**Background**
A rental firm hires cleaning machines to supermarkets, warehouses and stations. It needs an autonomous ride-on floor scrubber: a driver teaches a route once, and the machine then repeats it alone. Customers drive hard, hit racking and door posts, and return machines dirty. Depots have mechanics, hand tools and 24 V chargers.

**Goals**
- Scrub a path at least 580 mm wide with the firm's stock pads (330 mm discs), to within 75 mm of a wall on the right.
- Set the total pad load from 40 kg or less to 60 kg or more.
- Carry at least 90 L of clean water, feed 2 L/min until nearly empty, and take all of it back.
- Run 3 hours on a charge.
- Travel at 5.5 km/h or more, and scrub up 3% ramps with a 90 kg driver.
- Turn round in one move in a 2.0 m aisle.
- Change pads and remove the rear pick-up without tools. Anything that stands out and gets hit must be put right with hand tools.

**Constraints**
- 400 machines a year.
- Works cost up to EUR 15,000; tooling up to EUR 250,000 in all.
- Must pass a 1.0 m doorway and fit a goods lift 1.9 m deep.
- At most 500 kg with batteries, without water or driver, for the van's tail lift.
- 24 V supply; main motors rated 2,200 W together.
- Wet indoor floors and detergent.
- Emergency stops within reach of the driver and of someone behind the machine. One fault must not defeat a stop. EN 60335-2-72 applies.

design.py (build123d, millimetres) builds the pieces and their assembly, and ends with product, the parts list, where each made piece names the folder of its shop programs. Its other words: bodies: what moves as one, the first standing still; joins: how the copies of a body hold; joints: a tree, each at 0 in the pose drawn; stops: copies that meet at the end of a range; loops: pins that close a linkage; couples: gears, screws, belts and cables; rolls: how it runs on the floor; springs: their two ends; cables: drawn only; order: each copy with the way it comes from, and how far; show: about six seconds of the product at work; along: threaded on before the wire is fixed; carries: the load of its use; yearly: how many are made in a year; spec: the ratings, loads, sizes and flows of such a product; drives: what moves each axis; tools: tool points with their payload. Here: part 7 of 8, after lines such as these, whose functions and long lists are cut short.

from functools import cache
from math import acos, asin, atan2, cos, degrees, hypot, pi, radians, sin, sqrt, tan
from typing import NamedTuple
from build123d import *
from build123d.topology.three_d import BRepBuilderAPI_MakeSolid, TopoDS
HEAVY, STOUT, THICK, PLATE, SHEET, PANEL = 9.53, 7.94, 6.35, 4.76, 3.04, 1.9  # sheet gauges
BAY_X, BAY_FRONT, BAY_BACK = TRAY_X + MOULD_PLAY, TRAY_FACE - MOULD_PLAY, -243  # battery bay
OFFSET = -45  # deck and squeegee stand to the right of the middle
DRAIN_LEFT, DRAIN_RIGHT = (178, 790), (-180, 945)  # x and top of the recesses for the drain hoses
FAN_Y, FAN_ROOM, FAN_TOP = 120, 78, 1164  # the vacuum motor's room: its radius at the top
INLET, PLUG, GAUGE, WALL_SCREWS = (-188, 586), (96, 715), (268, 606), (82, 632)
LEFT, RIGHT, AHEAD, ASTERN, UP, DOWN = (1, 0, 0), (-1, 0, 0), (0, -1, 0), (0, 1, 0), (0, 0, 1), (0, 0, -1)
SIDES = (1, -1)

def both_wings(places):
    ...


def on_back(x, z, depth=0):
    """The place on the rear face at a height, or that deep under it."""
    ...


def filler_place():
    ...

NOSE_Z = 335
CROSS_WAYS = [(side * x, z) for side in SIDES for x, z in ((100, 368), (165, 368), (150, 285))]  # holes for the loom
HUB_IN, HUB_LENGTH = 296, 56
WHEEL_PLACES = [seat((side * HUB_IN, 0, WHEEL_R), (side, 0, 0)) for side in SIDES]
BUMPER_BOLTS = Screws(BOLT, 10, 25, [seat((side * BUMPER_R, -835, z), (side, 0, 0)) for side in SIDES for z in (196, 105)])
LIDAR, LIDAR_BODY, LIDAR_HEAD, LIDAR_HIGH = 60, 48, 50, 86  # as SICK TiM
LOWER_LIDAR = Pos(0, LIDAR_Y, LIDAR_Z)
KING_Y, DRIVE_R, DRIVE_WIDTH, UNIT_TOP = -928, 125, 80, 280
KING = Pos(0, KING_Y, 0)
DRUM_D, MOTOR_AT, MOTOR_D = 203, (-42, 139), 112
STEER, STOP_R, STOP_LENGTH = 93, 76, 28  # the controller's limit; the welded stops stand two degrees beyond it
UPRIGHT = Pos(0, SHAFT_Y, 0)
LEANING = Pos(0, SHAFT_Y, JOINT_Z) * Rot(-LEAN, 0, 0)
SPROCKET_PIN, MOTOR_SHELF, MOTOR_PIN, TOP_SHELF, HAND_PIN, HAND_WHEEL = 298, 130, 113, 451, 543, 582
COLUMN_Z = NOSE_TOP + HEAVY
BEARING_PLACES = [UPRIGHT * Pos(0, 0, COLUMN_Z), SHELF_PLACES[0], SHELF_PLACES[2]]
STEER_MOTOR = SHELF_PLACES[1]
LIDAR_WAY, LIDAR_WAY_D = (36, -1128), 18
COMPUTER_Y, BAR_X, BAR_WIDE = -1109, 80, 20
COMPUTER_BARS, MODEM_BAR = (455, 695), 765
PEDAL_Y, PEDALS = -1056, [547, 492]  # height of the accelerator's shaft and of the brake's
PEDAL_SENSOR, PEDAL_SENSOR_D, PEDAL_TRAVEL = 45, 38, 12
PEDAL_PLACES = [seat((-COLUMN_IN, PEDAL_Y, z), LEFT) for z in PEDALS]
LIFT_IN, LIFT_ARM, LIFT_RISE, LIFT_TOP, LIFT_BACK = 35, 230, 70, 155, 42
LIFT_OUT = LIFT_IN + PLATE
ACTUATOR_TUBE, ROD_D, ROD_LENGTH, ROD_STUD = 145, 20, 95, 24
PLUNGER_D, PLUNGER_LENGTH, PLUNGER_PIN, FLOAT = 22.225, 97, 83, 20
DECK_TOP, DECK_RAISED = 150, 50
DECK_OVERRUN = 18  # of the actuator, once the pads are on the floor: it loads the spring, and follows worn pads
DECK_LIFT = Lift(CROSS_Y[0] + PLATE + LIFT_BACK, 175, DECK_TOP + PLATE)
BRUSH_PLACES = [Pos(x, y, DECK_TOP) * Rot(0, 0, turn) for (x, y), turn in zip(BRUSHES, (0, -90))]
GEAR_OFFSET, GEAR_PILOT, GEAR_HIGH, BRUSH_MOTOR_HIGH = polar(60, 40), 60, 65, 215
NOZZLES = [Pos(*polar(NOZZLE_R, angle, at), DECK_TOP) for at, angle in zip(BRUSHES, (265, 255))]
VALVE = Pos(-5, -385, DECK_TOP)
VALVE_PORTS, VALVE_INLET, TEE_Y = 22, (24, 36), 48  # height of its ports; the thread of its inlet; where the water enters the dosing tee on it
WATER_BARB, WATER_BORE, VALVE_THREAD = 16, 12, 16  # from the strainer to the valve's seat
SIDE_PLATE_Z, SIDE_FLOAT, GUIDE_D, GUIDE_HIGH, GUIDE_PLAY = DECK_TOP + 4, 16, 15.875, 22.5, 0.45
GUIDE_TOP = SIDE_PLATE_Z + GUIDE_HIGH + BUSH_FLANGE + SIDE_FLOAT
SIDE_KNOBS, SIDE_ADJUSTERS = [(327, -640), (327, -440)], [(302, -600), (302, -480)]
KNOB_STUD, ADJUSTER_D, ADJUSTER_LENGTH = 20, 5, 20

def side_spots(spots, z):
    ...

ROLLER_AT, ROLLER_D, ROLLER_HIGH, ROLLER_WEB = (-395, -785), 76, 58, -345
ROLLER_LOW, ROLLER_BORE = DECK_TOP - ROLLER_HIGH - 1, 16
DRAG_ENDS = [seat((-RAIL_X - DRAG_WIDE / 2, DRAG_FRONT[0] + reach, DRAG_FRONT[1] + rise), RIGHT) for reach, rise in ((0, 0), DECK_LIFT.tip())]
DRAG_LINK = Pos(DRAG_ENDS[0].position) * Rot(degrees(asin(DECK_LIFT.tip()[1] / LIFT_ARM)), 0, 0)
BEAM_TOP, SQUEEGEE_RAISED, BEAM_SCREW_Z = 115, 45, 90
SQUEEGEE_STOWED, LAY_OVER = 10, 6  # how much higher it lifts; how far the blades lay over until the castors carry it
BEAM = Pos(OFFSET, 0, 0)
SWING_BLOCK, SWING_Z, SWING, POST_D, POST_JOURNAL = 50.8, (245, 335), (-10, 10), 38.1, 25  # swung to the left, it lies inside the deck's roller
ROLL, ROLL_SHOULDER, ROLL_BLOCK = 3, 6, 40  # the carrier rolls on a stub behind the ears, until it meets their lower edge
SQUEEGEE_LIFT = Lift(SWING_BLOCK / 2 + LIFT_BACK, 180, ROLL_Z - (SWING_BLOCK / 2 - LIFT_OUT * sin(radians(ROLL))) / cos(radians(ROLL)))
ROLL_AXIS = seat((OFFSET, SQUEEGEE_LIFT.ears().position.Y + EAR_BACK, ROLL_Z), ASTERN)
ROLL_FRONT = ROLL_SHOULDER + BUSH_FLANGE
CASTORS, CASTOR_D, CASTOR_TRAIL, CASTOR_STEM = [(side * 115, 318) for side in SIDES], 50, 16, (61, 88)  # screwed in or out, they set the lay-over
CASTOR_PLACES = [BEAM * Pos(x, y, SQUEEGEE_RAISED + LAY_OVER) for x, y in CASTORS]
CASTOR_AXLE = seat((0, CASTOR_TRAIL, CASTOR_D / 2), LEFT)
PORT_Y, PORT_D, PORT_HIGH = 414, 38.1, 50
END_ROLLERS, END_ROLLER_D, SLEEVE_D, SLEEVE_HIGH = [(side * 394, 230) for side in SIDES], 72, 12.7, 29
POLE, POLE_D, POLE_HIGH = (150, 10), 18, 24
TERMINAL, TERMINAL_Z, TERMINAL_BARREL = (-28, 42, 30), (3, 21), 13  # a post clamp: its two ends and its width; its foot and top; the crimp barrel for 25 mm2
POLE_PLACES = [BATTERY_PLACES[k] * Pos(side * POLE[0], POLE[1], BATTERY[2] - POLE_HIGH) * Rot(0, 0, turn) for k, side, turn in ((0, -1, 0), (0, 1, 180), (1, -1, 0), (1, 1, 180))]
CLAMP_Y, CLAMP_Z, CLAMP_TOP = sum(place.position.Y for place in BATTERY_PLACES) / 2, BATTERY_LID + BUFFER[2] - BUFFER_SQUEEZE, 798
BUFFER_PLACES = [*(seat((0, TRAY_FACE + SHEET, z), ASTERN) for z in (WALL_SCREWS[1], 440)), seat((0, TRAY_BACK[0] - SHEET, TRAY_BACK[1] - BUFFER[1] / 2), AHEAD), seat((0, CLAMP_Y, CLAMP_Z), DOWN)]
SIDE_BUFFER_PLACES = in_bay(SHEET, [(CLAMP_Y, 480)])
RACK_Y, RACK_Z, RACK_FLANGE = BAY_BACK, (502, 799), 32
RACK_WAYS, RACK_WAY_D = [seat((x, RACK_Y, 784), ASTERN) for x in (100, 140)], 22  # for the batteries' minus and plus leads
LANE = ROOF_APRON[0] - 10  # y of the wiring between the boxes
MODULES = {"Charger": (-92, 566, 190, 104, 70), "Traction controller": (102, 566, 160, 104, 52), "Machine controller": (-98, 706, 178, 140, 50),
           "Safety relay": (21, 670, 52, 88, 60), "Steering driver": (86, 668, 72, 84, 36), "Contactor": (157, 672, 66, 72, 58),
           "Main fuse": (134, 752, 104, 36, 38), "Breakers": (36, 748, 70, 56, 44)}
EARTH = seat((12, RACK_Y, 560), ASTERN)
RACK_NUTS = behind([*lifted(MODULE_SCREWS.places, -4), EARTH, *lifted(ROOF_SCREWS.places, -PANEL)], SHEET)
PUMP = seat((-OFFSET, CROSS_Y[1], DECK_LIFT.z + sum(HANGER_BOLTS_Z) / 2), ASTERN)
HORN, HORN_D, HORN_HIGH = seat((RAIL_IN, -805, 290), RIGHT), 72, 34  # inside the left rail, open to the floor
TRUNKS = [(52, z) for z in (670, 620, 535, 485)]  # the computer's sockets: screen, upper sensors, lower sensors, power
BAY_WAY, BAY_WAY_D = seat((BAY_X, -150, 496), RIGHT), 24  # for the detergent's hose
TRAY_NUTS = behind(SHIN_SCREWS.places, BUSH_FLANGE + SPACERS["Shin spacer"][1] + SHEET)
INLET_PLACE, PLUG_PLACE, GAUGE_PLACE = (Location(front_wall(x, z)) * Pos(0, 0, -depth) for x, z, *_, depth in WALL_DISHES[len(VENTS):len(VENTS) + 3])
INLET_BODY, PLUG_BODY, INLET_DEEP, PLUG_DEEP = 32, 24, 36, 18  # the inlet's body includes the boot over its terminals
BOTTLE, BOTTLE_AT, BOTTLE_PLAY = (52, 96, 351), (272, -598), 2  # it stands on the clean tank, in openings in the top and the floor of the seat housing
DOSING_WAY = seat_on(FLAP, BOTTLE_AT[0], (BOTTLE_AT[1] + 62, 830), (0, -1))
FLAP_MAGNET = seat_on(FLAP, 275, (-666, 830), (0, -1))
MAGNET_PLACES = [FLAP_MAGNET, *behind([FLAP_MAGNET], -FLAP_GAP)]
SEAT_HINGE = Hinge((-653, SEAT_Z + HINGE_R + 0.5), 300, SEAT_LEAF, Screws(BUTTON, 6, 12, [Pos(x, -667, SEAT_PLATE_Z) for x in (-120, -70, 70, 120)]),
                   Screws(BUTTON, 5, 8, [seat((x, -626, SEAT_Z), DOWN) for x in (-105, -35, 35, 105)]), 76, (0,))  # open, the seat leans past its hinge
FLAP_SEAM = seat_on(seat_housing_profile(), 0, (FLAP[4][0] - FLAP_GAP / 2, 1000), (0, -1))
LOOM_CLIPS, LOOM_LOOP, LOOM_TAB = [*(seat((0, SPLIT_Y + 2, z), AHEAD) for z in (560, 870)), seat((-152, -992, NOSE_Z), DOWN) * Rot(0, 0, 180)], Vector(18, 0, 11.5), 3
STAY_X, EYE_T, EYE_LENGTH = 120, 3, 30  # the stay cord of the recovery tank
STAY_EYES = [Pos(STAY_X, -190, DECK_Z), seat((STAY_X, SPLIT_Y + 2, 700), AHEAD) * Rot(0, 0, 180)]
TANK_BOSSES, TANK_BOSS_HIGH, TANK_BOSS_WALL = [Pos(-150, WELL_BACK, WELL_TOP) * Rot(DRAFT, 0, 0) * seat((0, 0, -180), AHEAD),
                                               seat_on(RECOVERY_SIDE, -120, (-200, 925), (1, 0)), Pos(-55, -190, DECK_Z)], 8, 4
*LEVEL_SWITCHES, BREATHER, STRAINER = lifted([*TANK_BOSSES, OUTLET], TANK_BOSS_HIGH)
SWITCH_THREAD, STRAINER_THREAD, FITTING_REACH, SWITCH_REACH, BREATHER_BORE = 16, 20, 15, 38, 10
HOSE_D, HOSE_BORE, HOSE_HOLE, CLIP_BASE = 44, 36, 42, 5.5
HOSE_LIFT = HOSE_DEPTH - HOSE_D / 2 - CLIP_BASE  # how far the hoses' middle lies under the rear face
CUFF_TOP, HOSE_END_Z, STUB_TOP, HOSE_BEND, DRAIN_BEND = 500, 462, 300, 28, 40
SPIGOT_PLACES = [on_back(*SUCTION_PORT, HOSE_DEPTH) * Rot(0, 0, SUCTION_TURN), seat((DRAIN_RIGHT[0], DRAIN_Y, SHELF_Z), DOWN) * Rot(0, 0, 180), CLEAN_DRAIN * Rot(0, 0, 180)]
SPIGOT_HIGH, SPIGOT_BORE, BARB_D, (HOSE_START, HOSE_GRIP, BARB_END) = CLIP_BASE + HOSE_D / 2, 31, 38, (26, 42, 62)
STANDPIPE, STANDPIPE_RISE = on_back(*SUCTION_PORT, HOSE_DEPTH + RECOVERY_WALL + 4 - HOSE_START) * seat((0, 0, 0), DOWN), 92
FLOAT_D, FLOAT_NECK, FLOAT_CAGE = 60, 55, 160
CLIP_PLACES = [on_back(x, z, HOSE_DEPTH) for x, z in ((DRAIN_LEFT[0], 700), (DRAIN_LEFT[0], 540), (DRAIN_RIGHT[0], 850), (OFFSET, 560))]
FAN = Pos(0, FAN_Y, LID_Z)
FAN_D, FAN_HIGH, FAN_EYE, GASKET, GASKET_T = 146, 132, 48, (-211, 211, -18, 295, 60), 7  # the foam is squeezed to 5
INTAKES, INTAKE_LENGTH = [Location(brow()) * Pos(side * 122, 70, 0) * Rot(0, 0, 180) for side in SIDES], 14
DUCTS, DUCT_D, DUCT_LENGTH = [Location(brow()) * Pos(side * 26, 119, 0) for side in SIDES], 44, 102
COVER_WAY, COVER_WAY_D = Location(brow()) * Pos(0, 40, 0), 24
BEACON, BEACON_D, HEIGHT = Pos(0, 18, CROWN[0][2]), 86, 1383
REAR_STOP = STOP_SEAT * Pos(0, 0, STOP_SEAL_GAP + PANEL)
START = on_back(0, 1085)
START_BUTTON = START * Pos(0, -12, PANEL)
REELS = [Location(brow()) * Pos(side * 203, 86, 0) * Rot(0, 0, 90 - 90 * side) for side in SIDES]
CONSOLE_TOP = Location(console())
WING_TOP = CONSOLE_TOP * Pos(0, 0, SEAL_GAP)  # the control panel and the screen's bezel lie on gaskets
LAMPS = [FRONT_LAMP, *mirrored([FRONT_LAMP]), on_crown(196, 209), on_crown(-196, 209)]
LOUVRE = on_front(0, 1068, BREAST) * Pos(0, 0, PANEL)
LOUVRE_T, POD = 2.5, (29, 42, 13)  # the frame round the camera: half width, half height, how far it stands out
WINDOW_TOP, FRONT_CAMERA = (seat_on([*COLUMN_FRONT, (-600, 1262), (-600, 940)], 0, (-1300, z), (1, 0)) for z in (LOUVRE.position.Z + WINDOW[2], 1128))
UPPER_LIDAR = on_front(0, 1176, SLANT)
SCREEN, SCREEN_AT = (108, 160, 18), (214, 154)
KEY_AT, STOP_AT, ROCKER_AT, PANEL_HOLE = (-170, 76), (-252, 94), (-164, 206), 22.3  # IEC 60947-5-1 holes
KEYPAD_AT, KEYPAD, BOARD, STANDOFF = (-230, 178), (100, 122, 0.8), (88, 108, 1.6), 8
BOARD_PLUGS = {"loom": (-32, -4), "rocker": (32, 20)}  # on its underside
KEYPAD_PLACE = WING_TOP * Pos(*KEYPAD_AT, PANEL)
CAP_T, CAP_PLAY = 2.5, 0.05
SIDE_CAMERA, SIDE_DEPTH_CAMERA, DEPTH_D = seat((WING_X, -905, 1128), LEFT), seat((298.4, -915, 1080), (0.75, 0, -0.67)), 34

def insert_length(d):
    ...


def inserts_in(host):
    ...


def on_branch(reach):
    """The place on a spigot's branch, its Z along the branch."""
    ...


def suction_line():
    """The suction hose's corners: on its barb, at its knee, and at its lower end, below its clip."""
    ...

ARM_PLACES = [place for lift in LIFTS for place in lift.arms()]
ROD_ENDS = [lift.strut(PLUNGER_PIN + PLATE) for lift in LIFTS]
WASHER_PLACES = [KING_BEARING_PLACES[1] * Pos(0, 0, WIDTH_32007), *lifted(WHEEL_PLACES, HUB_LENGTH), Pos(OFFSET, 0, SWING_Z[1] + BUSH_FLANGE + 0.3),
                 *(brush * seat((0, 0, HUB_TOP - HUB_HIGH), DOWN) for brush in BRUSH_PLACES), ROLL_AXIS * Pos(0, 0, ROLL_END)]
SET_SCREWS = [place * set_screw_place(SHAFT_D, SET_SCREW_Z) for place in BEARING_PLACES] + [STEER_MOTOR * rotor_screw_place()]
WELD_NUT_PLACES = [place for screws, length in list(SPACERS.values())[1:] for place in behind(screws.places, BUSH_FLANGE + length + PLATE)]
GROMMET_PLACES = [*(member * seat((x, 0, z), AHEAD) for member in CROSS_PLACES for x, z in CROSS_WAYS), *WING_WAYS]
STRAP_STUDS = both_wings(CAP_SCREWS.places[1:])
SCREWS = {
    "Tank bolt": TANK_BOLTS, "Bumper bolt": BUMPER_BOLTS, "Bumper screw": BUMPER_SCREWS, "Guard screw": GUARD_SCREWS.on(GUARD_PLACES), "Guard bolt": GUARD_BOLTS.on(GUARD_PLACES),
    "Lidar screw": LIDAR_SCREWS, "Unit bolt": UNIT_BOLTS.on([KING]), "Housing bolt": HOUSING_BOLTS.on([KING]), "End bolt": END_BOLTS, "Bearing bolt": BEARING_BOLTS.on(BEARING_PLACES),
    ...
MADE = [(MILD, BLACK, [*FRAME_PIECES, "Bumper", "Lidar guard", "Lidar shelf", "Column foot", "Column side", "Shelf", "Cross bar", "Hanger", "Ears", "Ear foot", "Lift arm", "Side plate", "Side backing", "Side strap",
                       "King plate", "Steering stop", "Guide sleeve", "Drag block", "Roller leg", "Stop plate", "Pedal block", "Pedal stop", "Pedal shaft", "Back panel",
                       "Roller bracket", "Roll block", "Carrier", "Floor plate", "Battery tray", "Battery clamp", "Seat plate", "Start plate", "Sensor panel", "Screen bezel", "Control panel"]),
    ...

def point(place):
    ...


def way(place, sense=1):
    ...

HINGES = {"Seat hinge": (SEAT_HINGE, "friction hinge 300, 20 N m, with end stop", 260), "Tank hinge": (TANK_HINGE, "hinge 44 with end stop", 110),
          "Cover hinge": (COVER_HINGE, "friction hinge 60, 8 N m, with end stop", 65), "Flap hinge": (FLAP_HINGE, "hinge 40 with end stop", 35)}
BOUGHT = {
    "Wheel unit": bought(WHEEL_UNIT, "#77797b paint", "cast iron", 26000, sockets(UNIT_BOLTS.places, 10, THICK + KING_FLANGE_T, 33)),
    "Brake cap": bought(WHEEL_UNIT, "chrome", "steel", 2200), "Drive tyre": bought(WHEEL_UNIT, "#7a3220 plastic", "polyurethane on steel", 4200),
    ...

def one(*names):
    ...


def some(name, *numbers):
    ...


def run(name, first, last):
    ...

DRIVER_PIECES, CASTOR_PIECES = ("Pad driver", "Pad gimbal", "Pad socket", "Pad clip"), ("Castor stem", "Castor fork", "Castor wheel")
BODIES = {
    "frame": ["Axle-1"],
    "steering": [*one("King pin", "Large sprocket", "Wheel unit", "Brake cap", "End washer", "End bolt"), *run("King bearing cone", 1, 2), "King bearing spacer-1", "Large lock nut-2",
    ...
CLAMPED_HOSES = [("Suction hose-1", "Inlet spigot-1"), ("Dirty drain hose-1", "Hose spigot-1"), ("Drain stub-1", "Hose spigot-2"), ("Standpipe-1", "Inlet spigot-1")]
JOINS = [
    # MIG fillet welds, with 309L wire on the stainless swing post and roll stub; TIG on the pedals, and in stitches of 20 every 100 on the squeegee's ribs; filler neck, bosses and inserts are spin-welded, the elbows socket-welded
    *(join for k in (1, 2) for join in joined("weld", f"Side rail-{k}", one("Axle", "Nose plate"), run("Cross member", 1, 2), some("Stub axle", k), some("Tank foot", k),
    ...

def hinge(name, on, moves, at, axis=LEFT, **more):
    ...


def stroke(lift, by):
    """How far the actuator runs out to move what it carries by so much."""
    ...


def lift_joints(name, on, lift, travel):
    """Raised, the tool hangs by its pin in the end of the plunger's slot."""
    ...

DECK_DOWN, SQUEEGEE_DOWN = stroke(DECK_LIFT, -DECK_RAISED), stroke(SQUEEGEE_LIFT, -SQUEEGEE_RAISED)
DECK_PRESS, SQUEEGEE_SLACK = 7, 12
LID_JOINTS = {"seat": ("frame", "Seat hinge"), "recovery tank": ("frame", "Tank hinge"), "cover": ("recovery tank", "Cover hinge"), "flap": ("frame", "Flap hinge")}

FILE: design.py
JOINTS = [
    hinge("steering", "frame", "steering", KING * Pos(0, 0, NOSE_Z), UP, range=[-STEER, STEER]), hinge("traction", "steering", "drive wheel", KING * Pos(0, 0, DRIVE_R)),
    hinge("lower shaft", "frame", "lower shaft", UPRIGHT * Pos(0, 0, COLUMN_Z), UP), hinge("joint cross", "lower shaft", "joint cross", LEANING),
    hinge("hand wheel", "frame", "hand wheel", LEANING * Pos(0, 0, TOP_SHELF), way(LEANING)),
    *(hinge(f"{side} wheel", "frame", f"{side} wheel", place * Pos(0, 0, HUB_LENGTH / 2)) for side, place in zip(("left", "right"), WHEEL_PLACES)),
    *(hinge(name, "frame", name, place, range=[-PEDAL_TRAVEL, 0], holds_by=[f"Pedal sensor-{k}", f"Pedal rotor-{k}"]) for k, name, place in zip((1, 2), ("accelerator", "brake"), PEDAL_PLACES)),
    *lift_joints("deck", "frame", DECK_LIFT, [0, DECK_DOWN + DECK_OVERRUN]), *(hinge(f"{side} brush", "deck", f"{side} brush", place, UP) for side, place in zip(("right", "left"), BRUSH_PLACES)),
    hinge("deck roller", "deck", "deck roller", Pos(*ROLLER_AT, ROLLER_LOW), UP), hinge("drag link", "frame", "drag link", DRAG_ENDS[0]),
    *({"name": f"{side} side float", "type": "slide", "on": "deck", "moves": f"{side} side squeegee", "at": point(place), "axis": list(UP), "range": [0, SIDE_FLOAT], "holds_by": "load"}
      for side, place in zip(("left", "right"), side_spots(SIDE_KNOBS[:1], SIDE_PLATE_Z + GUIDE_HIGH / 2))),
    hinge("squeegee swing", "frame", "swing", Pos(OFFSET, 0, SWING_Z[0]), UP, range=list(SWING)),
    *lift_joints("squeegee", "swing", SQUEEGEE_LIFT, [stroke(SQUEEGEE_LIFT, SQUEEGEE_STOWED), SQUEEGEE_DOWN + SQUEEGEE_SLACK]),
    hinge("squeegee roll", "squeegee", "beam", ROLL_AXIS * Pos(0, 0, ROLL_FRONT), ASTERN, range=[-ROLL, ROLL], holds_by="load"),
    *(joint for side, place in zip(("left", "right"), CASTOR_PLACES) for joint in (
        hinge(f"{side} castor fork", "beam", f"{side} castor fork", place * Pos(0, 0, CASTOR_STEM[0] - 8), UP), hinge(f"{side} castor wheel", f"{side} castor fork", f"{side} castor wheel", place * CASTOR_AXLE))),
    *(hinge(f"{side} roller", "beam", f"{side} roller", BEAM * Pos(*at, BEAM_TOP), UP) for side, at in zip(("left", "right"), END_ROLLERS)),
    *(hinge(body, on, body, Vector(HINGES[name][0].copies[0], *HINGES[name][0].axis), range=sorted((0, HINGES[name][0].opens)),
            holds_by="hand" if body in ("recovery tank", "flap") else one(name, name + " leaf"),
            **({"after": {"seat": SEAT_HINGE.opens}} if body == "cover" else {})) for body, (on, name) in LID_JOINTS.items()),
    hinge("vacuum", "cover", "impeller", FAN * Pos(0, 0, 80), UP)]


def put(names, towards=None, travel=30):
    """One step of the assembly; towards is a direction, or a place whose Z gives it."""
    step = {"put": [names] if isinstance(names, str) else list(names)}
    return {**step, "from": way(towards) if isinstance(towards, Location) else list(towards), "travel": travel} if towards is not None else step


def lead(names, *path):
    """A piece that comes in by several straight moves, given from its place outward."""
    return {**put(names), "path": [list(move) for move in path]}


def fit(name, places, travel, first=1):
    """Copies that each come along the Z of their place."""
    ways = {}
    for k, place in enumerate(places, first):
        ways.setdefault(tuple(way(place)), []).append(f"{name}-{k}")
    return [put(names, towards, travel) for towards, names in ways.items()]


def drive_in(name, first=1, last=None, beyond=2):
    return fit(name, SCREWS[name].places[first - 1:last], SCREWS[name].length + beyond, first)


def screw_through(name, beyond=2):
    """A spacer through the moulding, and the screw through it."""
    screws = SCREWS[f"{name} screw"]
    return [*fit(f"{name} spacer", screws.places, screws.length + beyond), *drive_in(f"{name} screw", beyond=beyond)]


def with_inserts(host):
    return [put(f"{host}-1"), *(put([insert.brass, insert.body], insert.place, insert_length(insert.d) + 2) for insert in inserts_in(host))]


def on_spigot(k):
    """The elbow is welded in, the clamp is hung on it, and the hose is worked over its barb."""
    place, (tube, spigot) = SPIGOT_PLACES[k - 1], CLAMPED_HOSES[k - 1]
    return [put(spigot, place, BARB_END), put(f"Hose clamp-{k}", place * on_branch(0), BARB_END - HOSE_GRIP + 8), {**put(tube), "in_place": "threaded"}]


def built(name, steps, towards, travel):
    return [{"group": name, "steps": steps}, put("@" + name, towards, travel)]


def capped(k):
    return [put(f"End washer-{k}", WASHER_PLACES[k - 1], 10), *drive_in("End bolt", k, k)]


def pin_in(k):
    return [put(f"Link pin-{k}", LEFT, 2 * LIFT_OUT + 16), put(f"E-clip-{k}", UP, 16)]

def lift_order(k):
    out = ROD_ENDS[k]
    strut = [put(some("Actuator", k + 1) + some("Actuator rod", k + 1)), put(f"End washer-{len(WASHER_PLACES) + k + 1}", out, ROD_STUD + 2), put(f"Plunger-{k + 1}", out, ROD_STUD),
             *([] if k else [put("Deck spring-1", out, PLUNGER_LENGTH + 2)]), put(f"Slide eye-{k + 1}", out)]
    steps = [{"group": f"strut {k + 1}", "steps": strut}, lead(f"@strut {k + 1}", (0, 40, 0), (0, 0, -40)), put(run("Eye spacer", 2 * k + 1, 2 * k + 2), (DOWN, UP)[k], 200), *pin_in(5 * k + 3)]
    for arm in (2 * k + 2, 2 * k + 1):
        bushes = [put(run("Arm bush", 4 * arm - 3, 4 * arm - 2), LEFT, 8), put(run("Arm bush", 4 * arm - 1, 4 * arm), RIGHT, 8)]
        steps += [*built(f"arm {arm}", [put(f"Lift arm-{arm}"), *bushes], ARM_PLACES[arm - 1] * Rot(-90, 0, 0), 40), *pin_in(3 * k + arm)]
    return steps


def side_squeegee(k, name, out):
    pair = 2 * k - 1, 2 * k
    steps = [put(f"Side plate-{k}"), put(f"Side backing-{k}", DOWN), put(run("Guide sleeve", *pair), UP), put(run("Guide bush", *pair), UP), put(f"{name.title()} side blade-1", out), put(f"Side strap-{k}", out),
             *drive_in("Strap screw", 4 * k - 3, 4 * k), *(step for n in pair for step in built(f"adjuster {n}", [put(f"Adjuster-{n}"), put(f"Adjuster nut-{n}", DOWN, 15)], UP, 10))]
    return [*built(f"{name} squeegee", steps, UP, GUIDE_TOP - DECK_RAISED), put(run("Knob washer", *pair), UP, 5), put(run("Star knob", *pair), UP, KNOB_STUD + 1)]


FLANKS = ((1, LEFT), (2, RIGHT))
ORDER = [
    # the frame is welded in a jig
    put("Axle-1"), put("Swing post-1", UP), put(run("Swing stop", 1, 2), UP), *(put(f"Side rail-{k}", out) for k, out in FLANKS), *(put(f"Stub axle-{k}", out, 45) for k, out in FLANKS),
    put(run("Cross member", 1, 2), UP, 180), put("Nose plate-1", UP), put("Cowl plate-1", AHEAD), *fit("Weld nut", WELD_NUT_PLACES[:2], 10),
    put(one("Hanger pad") + run("Hoop", 1, 2), DOWN), put(run("Tank foot", 1, 2), UP),
    *fit("Bumper boss", BUMPER_BOLTS.places, 20),
    *fit("Grommet", GROMMET_PLACES[:12], 10), put("Loom clip-3", DOWN), *drive_in("Loom screw", 3), put("Horn-1", RIGHT), *drive_in("Horn screw"),
    # rear wheels
    *(step for k, out in FLANKS for step in (*built(f"rear wheel {k}", [
        put([f"Rear rim-{k}", f"Rear tyre-{k}"]), put([f"Wheel bearing {ring} ring-{2 * k - 1}" for ring in ("inner", "outer")], FLANKS[2 - k][1], 20), put(f"Wheel spacer-{k}", out, 50),
        put([f"Wheel bearing {ring} ring-{2 * k}" for ring in ("inner", "outer")], out, 20)], out, 70), *capped(k + 1))),
    *(step for k, out in FLANKS for step in built(f"wheel guard {k}", [put(f"Wheel guard-{k}"), put(f"Guard gusset-{k}", DOWN, 130)], out, 40)), *drive_in("Guard bolt", beyond=110),
    *(put(f"Guard brush-{k}", out) for k, out in FLANKS), *drive_in("Guard screw"),
    # dosing pump, deck and squeegee lift
    put("Dosing pump-1", ASTERN), *drive_in("Pump bolt"), put(run("Lock nut", 7, 8), AHEAD, 15),
    put("Hanger-1", ASTERN), *drive_in("Hanger bolt"), *lift_order(0),
    *built("deck", [put("Deck plate-1"), *built("ears", [put("Ear foot-1"), put("Ears-1", UP)], UP, 30), *drive_in("Ear bolt"), put(run("Lock nut", 1, 4), DOWN, 15),
                    put(one("Brush motor", "Brush spindle"), UP, 60), *drive_in("Gearbox bolt", 1, 4), put(run("Nozzle", 1, 2), UP, 20), put("Water valve-1", UP), *drive_in("Valve screw"),
                    put("Dosing tee-1", ASTERN, 14), put("Drag block-1", UP), *drive_in("Block bolt"), put(run("Guide post", 1, 4), UP), *drive_in("Post screw"), *side_squeegee(1, "left", LEFT),
                    *built("roller bracket", [put("Roller bracket-1"), put("Roller leg-1", DOWN)], UP, 90), put(run("Bracket washer", 1, 2), UP), *drive_in("Bracket bolt"), put(run("Lock nut", 5, 6), DOWN, 20),
                    *built("roller", [put("Deck roller-1"), put("Deck roller sleeve-1", UP, 62)], RIGHT, 70), *drive_in("Roller bolt"), put("Large lock nut-1", DOWN, 20)], DOWN, 240), *pin_in(4), *pin_in(5),
    put(["Drag link-1", *run("Drag link ball", 1, 2)], DRAG_LINK * Rot(90, 0, 0), LIFT_ARM + 40), *drive_in("Front drag bolt"), *drive_in("Rear drag bolt"),
    lead("Large lock nut-5", (17, 0, 0), (0, 0, -200)), lead("Large lock nut-6", (18, 0, 0), (0, 0, 36), (-260, 0, 0)),
    put("Deck shroud-1", UP), *drive_in("Shroud screw"), *side_squeegee(2, "right", RIGHT),
    put(["Brush motor-2", "Brush spindle-2"], UP, 320), *drive_in("Gearbox bolt", 5), put(run("Brush hub", 1, 2), DOWN, 45), *capped(5), *capped(6),
    *built("swing", [put("Swing block-1"), put("Swing bush-1", DOWN, 20), put("Swing bush-2", UP, 20), put("Hanger-2", ASTERN), *drive_in("Swing bolt")], UP, 100), *capped(4), *lift_order(1),
    *built("rear ears", [put("Ears-2"), put("Roll stub-1", ASTERN)], ASTERN, 60), *pin_in(9), *pin_in(10),
    *built("carrier", [put("Carrier-1"), put("Roll block-1", UP), put("Swing bush-3", AHEAD, 20), put("Swing bush-4", ASTERN, 20),
                       *(put([f"{name}-{k}" for name in CASTOR_PIECES], DOWN) for k in (1, 2)), put(run("Large lock nut", 3, 4), UP, 20), *drive_in("Fulcrum screw"),
                       *(step for k in (1, 2) for step in built(f"pitch screw {k}", [put(f"Pitch screw-{k}"), put(f"Pitch nut-{k}", DOWN, 16)], UP, 12))], ASTERN, 100), *capped(7),
    # clean tank, steered wheel and column
    *built("clean tank", [*with_inserts("Clean tank"), put("Filler neck-1", filler_place(), 12), put("Tank boss-1", TANK_BOSSES[0], 10), put("Tank boss-3", UP, 10), put("Outlet boss-1", DOWN, 10),
                          put("Level switch-1", TANK_BOSSES[0], SWITCH_REACH + 5), put("Breather-1", UP, 20), put("Stay eye-1", UP), *drive_in("Lower stay screw")], UP, 300),
    *drive_in("Tank bolt", 1, 1), lead("Tank bolt-2", (0, 0, -200), (0, -60, 0), (-250, 0, 0)), *drive_in("Tank bolt", 3),
    put("Strainer-1", DOWN, 17), *on_spigot(3), put("Filler cap-1", filler_place(), 20),
    *built("steered wheel", [put(one("Wheel unit", "Brake cap", "Drive tyre")), put("Large sprocket-1", UP), put("King pin-1", UP), *drive_in("Unit bolt"), *drive_in("Stop screw"), put("Large lock nut-2", DOWN, 15),
                             *built("king housing", [put("King housing-1"), put(one("King bearing cup", "King bearing cone"), DOWN, 32), put("King bearing spacer-1", UP, 50),
                                                     put(["King bearing cup-2", "King bearing cone-2"], UP, 30), put("King seal-1", DOWN, 12)], UP, 75), *capped(1), put("King cap-1", UP, 20),
                             *built("king plate", [put("King plate-1"), put(run("Steering stop", 1, 2), DOWN)], UP, 110), *drive_in("Housing bolt")], DOWN, 75),
    lead("King bolt-4", (0, 0, -40), (0, 80, 0), (0, 0, -320)), *drive_in("King bolt", 1, 3),
    *built("column", [put("Column foot-1"), put("Column side-2", UP), put(run("Shelf", 1, 3), LEFT), put(run("Cross bar", 1, 5), LEFT), put("Column side-1", LEFT), *fit("Weld nut", WELD_NUT_PLACES[2:], 10, 3),
                      *(put([f"Pedal sensor-{k}", f"Pedal rotor-{k}"], LEFT) for k in (1, 2)), *drive_in("Pedal screw", beyond=62),
                      *(put([f"Flange bearing-{k}", f"Bearing collar-{k}"], BEARING_PLACES[k - 1]) for k in (1, 2, 3)), *drive_in("Bearing bolt"),
                      put(one("Steering motor", "Steering quill"), LEANING, 28), *drive_in("Motor screw", beyond=30), put(one("Steering encoder", "Encoder rotor"), LEANING), *drive_in("Encoder screw"),
                      put(one("Lower yoke", "Joint cross", "Upper yoke"), ASTERN, 80), put("Lower shaft-1", DOWN, 400), put("Upper shaft-1", LEANING, 540),
                      put(run("Cross pin", 2, 4), LEFT, 38), *fit("Set screw", SET_SCREWS, 8)], UP, 140), *drive_in("Column bolt"), put("Foot grommet-1", UP, 22),
    lead("Small sprocket-1", (0, 0, -32), (0, -90, 0)), lead("Cross pin-1", (38, 0, 0), (0, -90, 0)), {"put": ["Chain-1"], "in_place": "opened"},
    *built("column housing", [*with_inserts("Column housing"), put("Left wing cap-1", LEFT), put("Right wing cap-1", RIGHT), *drive_in("Cap screw"), *fit("Strap stud", STRAP_STUDS, 12), *fit("Turn lamp", LAMPS[:2], 20),
                              *fit("Side camera", both_wings([SIDE_CAMERA]), 28), *fit("Side depth camera", both_wings([SIDE_DEPTH_CAMERA]), 28)], ASTERN, 280), *screw_through("Column"),
    *fit("Grommet", GROMMET_PLACES[12:], 10, 13), *built("pedal block", [put("Pedal block-1"), put(run("Pedal bush", 1, 2), RIGHT, 40)], RIGHT, 60), *drive_in("Pedal bolt"),
    *(step for k, name in ((2, "Brake"), (1, "Accelerator")) for step in built(name.lower(), [put(f"Pedal shaft-{k}"), put(f"Pedal stop-{k}", RIGHT), put(f"{name} arm-1", RIGHT), put(f"Pedal-{k}", UP)], RIGHT, 125)),
    put(run("Cross pin", 6, 7), AHEAD, 38),
    put(one("Computer", "Modem"), AHEAD, 60), *drive_in("Computer screw"),
    *built("sensor panel", [put("Sensor panel-1"), put("Lidar-2", way(UPPER_LIDAR, -1), 40), *drive_in("Hood screw", 1, 1), *drive_in("Hood screw", 3, 3), put("Lidar hood-1", UPPER_LIDAR, 50),
                            *drive_in("Hood screw", 2, 2), *drive_in("Hood screw", 4, 4), put("Louvre-1", LOUVRE), put("Depth camera-1", LOUVRE), *drive_in("Louvre screw"),
                            put("Front camera-1", FRONT_CAMERA), put("Lock ring-4", way(FRONT_CAMERA, -1), 26)], UPPER_LIDAR, 80), *drive_in("Panel screw"),
    *built("console cover", [put("Console cover-1"), put("Bellows-1", LEANING, 10)], LEANING, 90), *drive_in("Console screw"),
    *built("screen", [put("Screen bezel-1"), put(one("Touchscreen", "Wing gasket"), way(CONSOLE_TOP, -1))], CONSOLE_TOP, 30),
    *built("control panel", [put("Control panel-1"), put("Wing gasket-2", way(CONSOLE_TOP, -1)), put(run("Stand-off", 1, 4), CONSOLE_TOP, 10), put("Keypad-1", CONSOLE_TOP), put(one("Stop switch", "Stop knob"), CONSOLE_TOP, 35),
                             put(one("Key switch", "Direction rocker"), CONSOLE_TOP, 35), put(run("Lock ring", 1, 2), way(CONSOLE_TOP, -1), 35), put("Panel board-1", way(CONSOLE_TOP, -1)),
                             *drive_in("Board screw")], CONSOLE_TOP, 40), *drive_in("Wing screw"), put("Hand wheel-1", LEANING, 35), put("Cross pin-5", LEFT, 38),
    put("Cowl-1", AHEAD, 220), *screw_through("Cowl foot"), *screw_through("Upper cowl"), *screw_through("Lower cowl"),
    # floor, batteries, recovery tank, seat
    *built("floor", [put("Floor plate-1"), put(run("Tread", 1, 2), UP)], UP, 58), *drive_in("Floor screw"),
    *built("tray", [put("Battery tray-1"), *fit("Tray nut", TRAY_NUTS, 6), *fit("Battery buffer", BUFFER_PLACES[:3], 10),
                    *fit("Side buffer", SIDE_BUFFER_PLACES, 15)], UP, 70),
    put(run("Large shim", 1, 4), UP, 50), *drive_in("Tray bolt"),
    *built("seat housing", [*with_inserts("Seat housing"), put(one("Mains inlet", "Inlet cap"), AHEAD, INLET_DEEP + 2), put(one("Battery socket", "Level window"), AHEAD), *drive_in("Fitting screw"),
                            put("Magnet-1", FLAP_MAGNET, 10), put("Bay grommet-1", BAY_WAY, 10), put("Cup holder-1", UP), *drive_in("Cup screw")], UP, 210),
    put(run("Small shim", 1, 2), UP, 40), *drive_in("Housing screw"), *screw_through("Shin", beyond=25),
    *built("rack", [put("Rack-1"), *fit("Rack nut", RACK_NUTS, 6), *fit("Rack grommet", RACK_WAYS, 10), put(one(*MODULES, "Earth lug"), ASTERN), *drive_in("Module screw"),
                    *drive_in("Earth screw")], UP, 320), put(run("Small shim", 3, 6), AHEAD, 25), *drive_in("Rack screw"), put("Rack cover-1", UP, 130), *drive_in("Roof screw"),
    put(run("Battery", 1, 2), UP, 420), *built("battery clamp", [put("Battery clamp-1"), put("Battery buffer-4", DOWN, 10)], UP, 60), put(run("Large shim", 5, 6), UP), *drive_in("Clamp bolt"),
    put(["Pole fuse-1", *run("Pole clamp", 1, 3)], UP), put(run("Pole cap", 1, 3), UP), put("Detergent bottle-1", UP, 340),
    *built("flap", [*with_inserts("Flap"), put("Magnet-2", MAGNET_PLACES[1], 10)], UP, 100), put(one("Flap hinge", "Flap hinge leaf"), FLAP_SEAM), *drive_in("Flap screw"),
    *built("recovery tank", [*with_inserts("Recovery tank"), put("Tank boss-2", TANK_BOSSES[1], 10), put("Level switch-2", TANK_BOSSES[1], SWITCH_REACH + 5), put("Stay eye-2", AHEAD), *drive_in("Upper stay screw"),
                             put(run("Loom clip", 1, 2), AHEAD), *drive_in("Loom screw", 1, 2), *fit("Hose clip", CLIP_PLACES, 40), *drive_in("Clip screw"),
                             *on_spigot(1), *on_spigot(2), *(lead(copy, point(Plane(STANDPIPE).z_dir * 40), (0, 0, 170)) for copy in ("Hose clamp-4", "Standpipe-1")),
                             put("Clean drain hose-1", ASTERN, 60), put("Debris basket-1", UP, 110)], UP, 100),
    *(put([f"Tank hinge-{k}", f"Tank hinge leaf-{k}"], ASTERN) for k in (1, 2)), *drive_in("Lower hinge screw"), *drive_in("Upper hinge screw"),
    *built("cover", [*with_inserts("Tank cover"), put("Cover grommet-1", COVER_WAY, 10),
                     *built("fan", [put("Fan plate-1"), put("Gasket-1", DOWN), put("Fan seal-1", UP), put(one("Vacuum motor", "Impeller"), UP), put(one("Float cage", "Float"), DOWN), *drive_in("Fan screw"),
                                    put("Fan baffle-1", UP, 60), put("Fan collar-1", UP)], DOWN, 150),
                     *drive_in("Fan plate screw"), *fit("Cooling duct", DUCTS, DUCT_LENGTH + 2), *fit("Intake grille", INTAKES, INTAKE_LENGTH + 2),
                     put("Beacon base-1", UP), *drive_in("Beacon screw"), put("Beacon lens-1", UP, 80),
                     *built("stop plate", [put("Stop plate-1"), put("Stop gasket-1", way(REAR_STOP, -1)), put(["Stop switch-2", "Stop knob-2"], REAR_STOP, 35),
                                           put("Lock ring-5", way(REAR_STOP, -1), 35)], REAR_STOP, 35), *drive_in("Stop plate screw"),
                     *built("start plate", [put("Start plate-1"), put("Start button-1", START), put("Lock ring-3", way(START, -1))], START, 30), *drive_in("Start screw"),
                     *fit("Turn lamp", LAMPS[2:], 20, 3), *(put([f"Strap reel-{k}", f"Strap tab-{k}"], REELS[0]) for k in (1, 2)), *drive_in("Reel screw")], UP, FLOAT_CAGE + 15),
    *(put([f"Cover hinge-{k}", f"Cover hinge leaf-{k}"], AHEAD) for k in (1, 2)), *drive_in("Brow screw"), *drive_in("Cover screw"),
    {"group": "seat", "steps": [put("Seat plate-1"), put(run("Seat foot", 1, 4), DOWN), put(one("Seat hinge", "Seat hinge leaf"), DOWN), *drive_in("Seat leaf screw"),
                                put("Back panel-1", UP), *drive_in("Back panel screw"), put("Seat-1", UP), *drive_in("Seat bolt")]},
    lead("@seat", (0, 0, 40), (0, -60, 0), (0, 0, 80)), *drive_in("Seat hinge screw"),
    # bumper, pads and rear squeegee
    *built("bumper", [put("Bumper-1"), put("Lidar shelf-1", UP), put("Lidar guard-1", AHEAD), put("Lidar-1", UP, 60), *drive_in("Lidar screw"), put("Bumper brush-1", DOWN), *drive_in("Bumper screw")], DOWN, 150), *drive_in("Bumper bolt"),
    *(step for k in (1, 2) for step in built(f"pad {k}", [put([f"{name}-{k}" for name in DRIVER_PIECES]), put(f"Pad-{k}", DOWN, 20)], DOWN, 40)),
    *built("squeegee", [put("Beam plate-1"), put(one("Front rib", "Rear rib"), DOWN), put("Suction port-1", UP), put(one("Front blade", "Rear blade"), DOWN), put(one("Front clamp", "Rear clamp"), DOWN, 60),
                        *drive_in("Front blade screw"), *drive_in("Rear blade screw"), put(run("Roller sleeve", 1, 2), UP), put(run("End roller", 1, 2), UP), put(run("Roller washer", 1, 2), UP),
                        *drive_in("End roller bolt"), put(run("Star knob", 7, 8), UP, KNOB_STUD + 1)], ASTERN, 120), put(run("Star knob", 5, 6), UP, KNOB_STUD + 1)]


def cable(d, finish, *route):
    """A run through corners, each rounded; a body's name stands before the corners that it carries."""
    body, corners = "frame", []
    for item in route:
        if isinstance(item, str):
            body = item
        else:
            corners.append((body, item.position if isinstance(item, Location) else Vector(item)))
    through = []
    for k, ((body, start), (other, end)) in enumerate(zip(corners, corners[1:])):
        along, length = (end - start).normalized(), (end - start).length
        first, last = k == 0, k == len(corners) - 2
        ease = min(4 * d, length / (1.05 if first or last else 2) if not (first and last) else 0)
        spots = [(body, start + along * (0 if first else ease)), (other, end - along * (0 if last else ease))]
        through += [[b, point(p), point(along)] for b, p in (spots if (spots[0][1] - spots[1][1]).length > 1 else spots[:1])]
    return {"d": d, "finish": finish, "through": through}


def terminal(name, u, top=False):
    """A terminal on a box of the rack, and the corner behind it."""
    x, z, _, height, depth = MODULES[name]
    level = z + (height / 2 - 14) * (1 if top else -1)
    return [(x + u, RACK_Y + depth, level), (x + u, LANE, level)]


def link(start, end):
    return [*start, *end[::-1]]


def down_shaft(x, z=CROSS_WAYS[0][1]):
    """Under the rack, and down behind the batteries."""
    return [(x, LANE, 484), (x, -259, 484), (x, -259, z)]


def up_column(x):
    return [*down_shaft(100), (100, -900, 368), (x, -1000, 376), (x, -1058, 376), (x, -1058, 720), LEANING * Pos(x, -20, 170)]


def trunk(k, up=1):
    x, z = TRUNKS[k]
    return [(x + 10.6, COMPUTER_Y - 40, z + 10.6 * up), (84, COMPUTER_Y - 36, z + 36 * up)]


def from_computer(k):
    return [*trunk(k), (84, -1135, 730), (72, -1060, 745), LEANING * Pos(72, -26, 200)]


def into_wing(side):
    return [*([(66, -1012, 1050)] if side < 0 else []), (side * 62, -985, 1085), (side * 150, -985, 1085)]


def up_tank(u, name="Machine controller"):
    """Down under the apron of the rack's cover, then up through the clips on the recovery tank: this loop pays out as the tank tips back."""
    lower, upper = (clip * Pos(LOOM_LOOP) for clip in LOOM_CLIPS[:2])
    return [*terminal(name, u, True), (-30, LANE, 492), (lower.position.X, lower.position.Y - 2, 492), "recovery tank", Pos(0, 0, -20) * lower, Pos(0, 0, 30) * upper]


def into_cover(*start):
    return [*up_tank(*start), (0, -125, 1000), "cover", (0, -110, 1064), (0, -8, 1064)]


def to_wheel(dx, dz):
    """Through the clip under the nose plate, then in a loop beside the steered wheel, which pays out at full lock."""
    x, _, z = (LOOM_CLIPS[2] * Pos(LOOM_LOOP)).position + (dx, 0, dz)
    return [*down_shaft(-100 + dx), (-100 + dx, -600, 368), (-150 + dx, -680, 285 + dz), (-150 + dx, -790, 285 + dz), (x, -880, z), (x, -1026, z), (x, -1026, 258), (x - 25, -860, 258), (x + 35, -850, 258),
            "steering", (-124 + dx, KING_Y - 42, 258), (-87 + 2 * dx, KING_Y - 42, 252), (-87 + 2 * dx, KING_Y - 42, MOTOR_AT[1] + 76)]


def over_rack(k, dz=0):
    """From the batteries through a grommet in the rack, to the wiring behind it."""
    x, y, z = RACK_WAYS[k].position
    return [(x, y - 55, z + dz), (x, LANE, z + dz)]


def along_bay(side, z, back=0):
    """From the wiring under the rack, up in front of it, and ahead between the batteries and the bay's wall."""
    return [(side * (170 - back), LANE, 484), (side * (170 - back), -264, 476), (side * (170 - back), -264, z), (side * 198, -268, z), (side * 198, -300, z)]


def under_console(u, v, deep):
    return [WING_TOP * Pos(u, v, -deep - 28), WING_TOP * Pos(u, v, -deep)]


def board_plug(name):
    return KEYPAD_AT[0] + BOARD_PLUGS[name][0], KEYPAD_AT[1] + BOARD_PLUGS[name][1], STANDOFF + BOARD[2] - PANEL


FUSE_LEAD, POLES = POLE_PLACES[0] * Pos(55, 0, POLE_HIGH - 4), [place * Pos(TERMINAL[1], 0, sum(TERMINAL_Z) / 2) for place in POLE_PLACES[1:]]
PLUS, MINUS, LOOM, SIGNAL, WATER, GREEN = "red rubber", "black rubber", "black rubber", "grey rubber", "white rubber", "green rubber"
# Rails: 24 V from two 12 V 210 Ah batteries in series, through a 175 A fuse on the plus pole, the 150 A main fuse and the contactor (25 mm2). The motors' plates add up to
# 2200 W, for which they draw 114 A; at a walking pace on a level floor, at the lowest brush load, the machine takes about 55 A, which these batteries give for 2.3 to 2.7 hours.
# From the main fuse, the 10 A breaker feeds the key. The key feeds the controllers' logic, the computer and the safety relay, which stay alive when the contactor opens.
# Stop circuit: each button has its own four-core lead to the safety relay, and one of its two NC contacts lies in each of the relay's two channels; an open or a short counts as a stop.
# One output of the relay holds the contactor (250 A, for 194 A at most), a second the enable inputs of all three controllers, and two more lie in series in the brake's lead.
# So a stop cuts the drives in two ways, and the brake sets even if the contactor has welded; its mirror contact then bars the restart. Mains on the charger counts as a stop.
# Traction controller (150 A): wheel motor 47 A, 120 A peak, 2 x 16 mm2; brake (1 A, by way of the safety relay), encoder and the two pedal sensors on their own leads.
# Machine controller (120 A), behind the 100 A breaker on 16 mm2: brush motors 2 x 24 A and vacuum motor 19 A on 2 x 4 mm2, their peaks held to seconds by its limits; actuators 4 A,
# valve, dosing pump, level switches, seat switch, beacon, lamps, horn, start button and control panel (24 V, with 5 V made on its board) on 0.75 mm2.
# The horn (0.5 A) sounds for its key, in reverse, and when the computer starts a route or finds its way blocked.
# Steering driver, behind the 20 A breaker: steering motor 7 A and its encoder, which counts its turns with the key off. Computer (24 V 3 A, gives 12 V and 5 V): screen, lidars, cameras, modem.
# Charger: 230 V from the inlet, 24 V 25 A to the batteries through the 40 A breaker; the inlet's earth goes to a screw of its own on the rack, which carries the charger's case.
# The battery socket, behind the 50 A breaker, takes an outside charger, and its pilot contact goes to the safety relay too. All minus leads meet on the traction controller's terminal;
CABLES = [
    cable(11, MINUS, POLES[0], POLES[0] * Pos(50, 0, 0), (50, CLAMP_Y, 777), POLES[1] * Pos(50, 0, 0), POLES[1]),
    cable(11, PLUS, FUSE_LEAD, FUSE_LEAD * Pos(45, 0, 0), (0, -420, 792), (80, -345, 792), *over_rack(1), *terminal("Main fuse", -28)[::-1]),
    cable(11, MINUS, POLES[2], POLES[2] * Pos(50, 0, 0), (20, -350, 776), *over_rack(0, -3), (46, LANE, 700), *terminal("Traction controller", -56)[::-1]),
    cable(11, PLUS, *link(terminal("Main fuse", 28), terminal("Contactor", 10))), cable(11, PLUS, *link(terminal("Contactor", -10), terminal("Traction controller", -19))),
    cable(9, PLUS, *link(terminal("Contactor", -10), terminal("Breakers", 11))), cable(9, PLUS, *link(terminal("Breakers", -11), terminal("Machine controller", 65))),
    cable(9, MINUS, *link(terminal("Traction controller", -56), terminal("Machine controller", 39))), cable(5, PLUS, *link(terminal("Breakers", 0), terminal("Steering driver", -11))),
    cable(5, MINUS, *link(terminal("Traction controller", -56), terminal("Steering driver", -11))), cable(11, PLUS, *link(terminal("Main fuse", 28), terminal("Breakers", 10, True))),
    cable(4, MINUS, *link(terminal("Contactor", 0, True), terminal("Traction controller", -56))), cable(5, SIGNAL, *link(terminal("Steering driver", -11), terminal("Machine controller", 19, True))),
    *(cable(5, SIGNAL, *link(terminal("Safety relay", 0, True), terminal(*end))) for end in
      (("Contactor", 0, True), ("Machine controller", 56, True), ("Traction controller", -33, True), ("Steering driver", -11))),
    cable(4, MINUS, *link(terminal("Safety relay", -2), terminal("Traction controller", -56))), cable(4, PLUS, *terminal("Safety relay", 2), *to_wheel(0, -7.6)),
    cable(5, SIGNAL, *link(terminal("Traction controller", -33, True), terminal("Machine controller", 19, True))),
    cable(6, PLUS, *link(terminal("Charger", 54), terminal("Breakers", -10, True))), cable(6, MINUS, *link(terminal("Charger", 54), terminal("Traction controller", -56))),
    cable(4, SIGNAL, *link(terminal("Charger", 0), terminal("Safety relay", 0, True))),
    cable(3, GREEN, EARTH * Pos(0, 16, 2), EARTH * Pos(0, 34, 2), (12, -143, 526), *along_bay(-1, INLET[1] + 7, 12), INLET_PLACE * Pos(-10, 7, -INLET_DEEP)),
    cable(8, LOOM, *terminal("Charger", -54), *along_bay(-1, INLET[1]), INLET_PLACE * Pos(-10, 0, -INLET_DEEP)),
    *(cable(d, finish, *terminal(name, u, top), *along_bay(1, PLUG[1] + dz, 8 + dz), (198, -580, PLUG[1] + dz), (198, -580, 780 + dz),
            (PLUG[0] - dz, BAY_FRONT + 7, 780 + dz), (PLUG[0] - dz, BAY_FRONT + 7, PLUG[1]), PLUG_PLACE * Pos(-dz, 0, -PLUG_DEEP))
      for d, finish, name, u, top, dz in ((6, PLUS, "Breakers", 10, True, 7), (6, MINUS, "Traction controller", -56, False, -7), (3, SIGNAL, "Safety relay", 0, True, 0))),
    *(cable(d, finish, *terminal("Traction controller", u, top), *to_wheel(*aside)) for d, finish, u, top, aside in ((9, PLUS, 19, False, (-4.6, -1.5)), (9, MINUS, 56, False, (4.6, -1.5)), (6, SIGNAL, 33, True, (0, 5.5)))),
    *(cable(10, LOOM, *terminal("Machine controller", u), *down_shaft(x), (x, -325, 368), (1.3 * x, -325, 260), "deck", (x, -335, 250), (x, -335, 335), (brush * Pos(*GEAR_OFFSET, 185)).position + (0, 56, 0))
      for u, x, brush in zip((-65, -39), (-165, 165), BRUSH_PLACES)),
    cable(6, LOOM, *terminal("Machine controller", -13), *down_shaft(-92), (-92, -420, 368), (OFFSET, -480, 345), "deck actuator", DECK_LIFT.actuator() * Pos(0, 125, 38)),
    cable(6, LOOM, *terminal("Machine controller", 13), *down_shaft(-20, 330), (-20, -259, 168), (20, -40, 168), (20, 30, 170), (14, 90, 200), "swing", (8, 150, 300), "squeegee actuator", SQUEEGEE_LIFT.actuator() * Pos(19, 100, 38)),
    cable(5, SIGNAL, *terminal("Machine controller", -56, True), *down_shaft(94), (94, -330, 368), "deck", (-5, -385, 290), VALVE * Pos(0, 0, 70)),
    cable(5, SIGNAL, *terminal("Machine controller", -56, True), *down_shaft(135, 285), PUMP * Pos(62, 0, 22)),
    cable(5, SIGNAL, *terminal("Machine controller", -56, True), *down_shaft(-150, 224), LEVEL_SWITCHES[0] * Pos(0, 0, 7)),
    cable(5, SIGNAL, *up_tank(-56), (-40, -135, 945), LEVEL_SWITCHES[1] * Pos(0, 0, 32), LEVEL_SWITCHES[1] * Pos(0, 0, 7)),
    cable(5, SIGNAL, *terminal("Machine controller", -19, True), *over_rack(0, 6)[::-1], (60, -610, 792), (-40, -610, 792), "seat", (-40, -520, 800), (-40, -490, 845)),
    cable(9, LOOM, *into_cover(19), (62, 0, 1090), (62, 0, 1200), (23, FAN_Y, 1205), FAN * Pos(23, 0, FAN_HIGH)),
    cable(5, SIGNAL, *into_cover(-19), (-62, 0, 1090), (-62, 5, 1185), (0, 18, 1200), BEACON * Pos(0, 0, 6)),
    cable(5, LOOM, *into_cover(0, "Safety relay"), (72, 0, 1090), (72, 10, 1195), (50, 150, 1195), REAR_STOP * Pos(11, 0, -24)),
    cable(5, SIGNAL, *into_cover(-19), (110, 20, 1090), (110, 240, 1090), START_BUTTON * Pos(0, 0, -60), START_BUTTON * Pos(0, 0, -26)),
    *(cable(4, SIGNAL, *into_cover(-19), (side * 150, 10, 1095), lamp * Pos(0, 0, -55), lamp * Pos(0, 0, -16)) for side, lamp in zip(SIDES, LAMPS[2:])),
    cable(9, LOOM, *terminal("Machine controller", 56, True), *down_shaft(100), (100, -900, 368), (74, -1000, 376), (84, -1135, 400), *trunk(3, -1)[::-1]),
    cable(8, LOOM, *terminal("Steering driver", 11), *up_column(62), STEER_MOTOR * Pos(62, -63, 140), STEER_MOTOR * Pos(31, -63, 150)),
    cable(5, SIGNAL, *terminal("Steering driver", 11), *up_column(66), STEER_MOTOR * Pos(60, -12, 80), STEER_MOTOR * Pos(27, 0, 80)),
    *(cable(4, SIGNAL, *terminal("Traction controller", 33, True), *down_shaft(100), (100, -900, 368), (60, -1000, 376), (-60, -1040, 400), (-80, -1030, z - 30), (-80, PEDAL_Y + 13.4, z - 13.4)) for z in PEDALS),
    cable(6, LOOM, *terminal("Machine controller", 56, True), *up_column(78), *into_wing(-1), *under_console(*board_plug("loom"))),
    *(cable(4, finish, *terminal(name, u, True), *up_column(72), *into_wing(-1), *under_console(*at, deep - PANEL)) for finish, name, u, at, deep in
      ((PLUS, "Breakers", -10, KEY_AT, 32), (PLUS, "Machine controller", 56, KEY_AT, 32), (LOOM, "Safety relay", 0, STOP_AT, 30))),
    cable(4, SIGNAL, *under_console(*ROCKER_AT, 24 - PANEL)[::-1], *under_console(*board_plug("rocker"))),
    cable(5, SIGNAL, *terminal("Machine controller", -19, True), *down_shaft(92), (92, -620, 368), (150, -680, 285), (150, -775, 285), HORN * Pos(0, -18, HORN_HIGH + 30), HORN * Pos(0, -31, HORN_HIGH)),
    *(cable(4, SIGNAL, *terminal("Machine controller", 56, True), *up_column(68), *into_wing(side), lamp * Pos(0, 0, -45), lamp * Pos(0, 0, -16)) for side, lamp in zip(SIDES, LAMPS)),
    cable(0.3, SIGNAL, *(KEYPAD_PLACE * Pos(0, v, z) for v, z in ((55.5, 0), (55.5, 1 - STANDOFF), (51, 1 - STANDOFF)))),
    cable(7, LOOM, *from_computer(0), *into_wing(1), *under_console(*SCREEN_AT, SCREEN[2])), cable(5, SIGNAL, *trunk(0), (70, -1125, MODEM_BAR - 20), (42, COMPUTER_Y - 14, MODEM_BAR - 20)),
    cable(6, SIGNAL, *from_computer(1), (60, -1000, 1060), UPPER_LIDAR * Pos(0, 0, -LIDAR_BODY - 30), UPPER_LIDAR * Pos(0, 0, -LIDAR_BODY)),
    cable(5, SIGNAL, *from_computer(1), (50, -1020, 1050), LOUVRE * Pos(0, 0, -50), LOUVRE * Pos(0, 0, LOUVRE_T)),
    cable(4, SIGNAL, *from_computer(1), (50, -1020, 1060), FRONT_CAMERA * Pos(0, 0, -50), FRONT_CAMERA * Pos(0, 0, PANEL - 24)),
    *(cable(4, SIGNAL, *from_computer(1), *into_wing(side), eye * Pos(0, 0, -deep - 20), eye * Pos(0, 0, -deep)) for place, deep in ((SIDE_CAMERA, 24 - CAP_T), (SIDE_DEPTH_CAMERA, 22))
      for side, eye in zip(SIDES, both_wings([place]))),
    cable(6, SIGNAL, *trunk(2, -1), (84, -1135, 420), (*LIDAR_WAY, 385), (*LIDAR_WAY, 240), (0, LIDAR_WAY[1], 136), LOWER_LIDAR * Pos(0, LIDAR / 2, 38)),
    # the stay of the recovery tank is a polyester cord, which conducts nothing; it lies in a loop while the tank is shut
    cable(5, "white plastic", STAY_EYES[0] * Pos(0, EYE_LENGTH, EYE_T), *((x, -122, z) for x, z in ((STAY_X, 472), (STAY_X, 505), (195, 510), (195, 565), (35, 570), (35, 625), (STAY_X, 630))),
          "recovery tank", STAY_EYES[1] * Pos(0, EYE_LENGTH, EYE_T)),
    # hoses: squeegee to recovery tank, clean tank to its drain hose, strainer to dosing tee, valve to nozzles, bottle to dosing pump to dosing tee;
    # the dosing tube hangs in a loop for the deck's travel; the clips that hold them on their barbs are not drawn
    cable(HOSE_D - 4, LOOM, "beam", BEAM * Pos(0, PORT_Y, BEAM_TOP + PORT_HIGH), BEAM * Pos(0, PORT_Y, 255), "frame", on_back(OFFSET, 375, -12), "recovery tank", suction_line()[-1]),
    cable(HOSE_D - 4, LOOM, on_back(DRAIN_LEFT[0], STUB_TOP, HOSE_LIFT), "recovery tank", on_back(DRAIN_LEFT[0], HOSE_END_Z, HOSE_LIFT)),

    cable(WATER_BARB, WATER, STRAINER * Pos(0, 48, 36), (150, -240, 141), "deck", VALVE * Pos(155, TEE_Y, VALVE_PORTS), VALVE * Pos(40, TEE_Y, VALVE_PORTS)),
    cable(10, WATER, "deck", VALVE * Pos(-36, 0, VALVE_PORTS), (-200, -390, 185), (-234, -450, 225), (-234, -590, 240), NOZZLES[0] * Pos(0, 0, 70), NOZZLES[0] * Pos(0, 0, 26)),
    cable(10, WATER, "deck", VALVE * Pos(36, 0, VALVE_PORTS), (70, -385, 190), (50, -520, 235), NOZZLES[1] * Pos(0, 0, 75), NOZZLES[1] * Pos(0, 0, 26)),
    cable(6, WATER, (BOTTLE_AT[0], BOTTLE_AT[1] + 33, 815), DOSING_WAY * Pos(0, 0, 17), DOSING_WAY * Pos(0, 0, -45), (260, -150, 496), (170, -150, 496), *down_shaft(9, 340)[:2], PUMP * Pos(-36, -26, 22)),
    cable(6, WATER, PUMP * Pos(-36, 26, 22), (9, -258, 222), (-70, -255, 216), "deck", (-70, -255, 172), VALVE * Pos(0, TEE_Y + 82, VALVE_PORTS), VALVE * Pos(0, TEE_Y + 36, VALVE_PORTS))]


def lowered(deck, squeegee):
    """The lifts, run out so far beyond the floor."""
    return {"deck lift": DECK_DOWN + deck, "deck float": deck, "squeegee lift": SQUEEGEE_DOWN + squeegee, "squeegee float": squeegee}


def at_work(seconds, metres, steer, swing):
    """Where all axes stand after scrubbing for so long."""
    return {"traction": round(degrees(metres * 1000 / DRIVE_R)), "steering": steer, "squeegee swing": swing, "right brush": 1590 * seconds, "left brush": -1590 * seconds, "vacuum": 3000 * seconds}


product = {
    "name": "Autonomous ride-on floor scrubber",
    "yearly": 400,
    "pieces": {**{name: {"folder": name.lower().replace(" ", "_"), "material": material, "finish": finish} for material, finish, names in MADE for name in names}, **BOUGHT},
    "bodies": BODIES, "joins": JOINS, "joints": JOINTS,
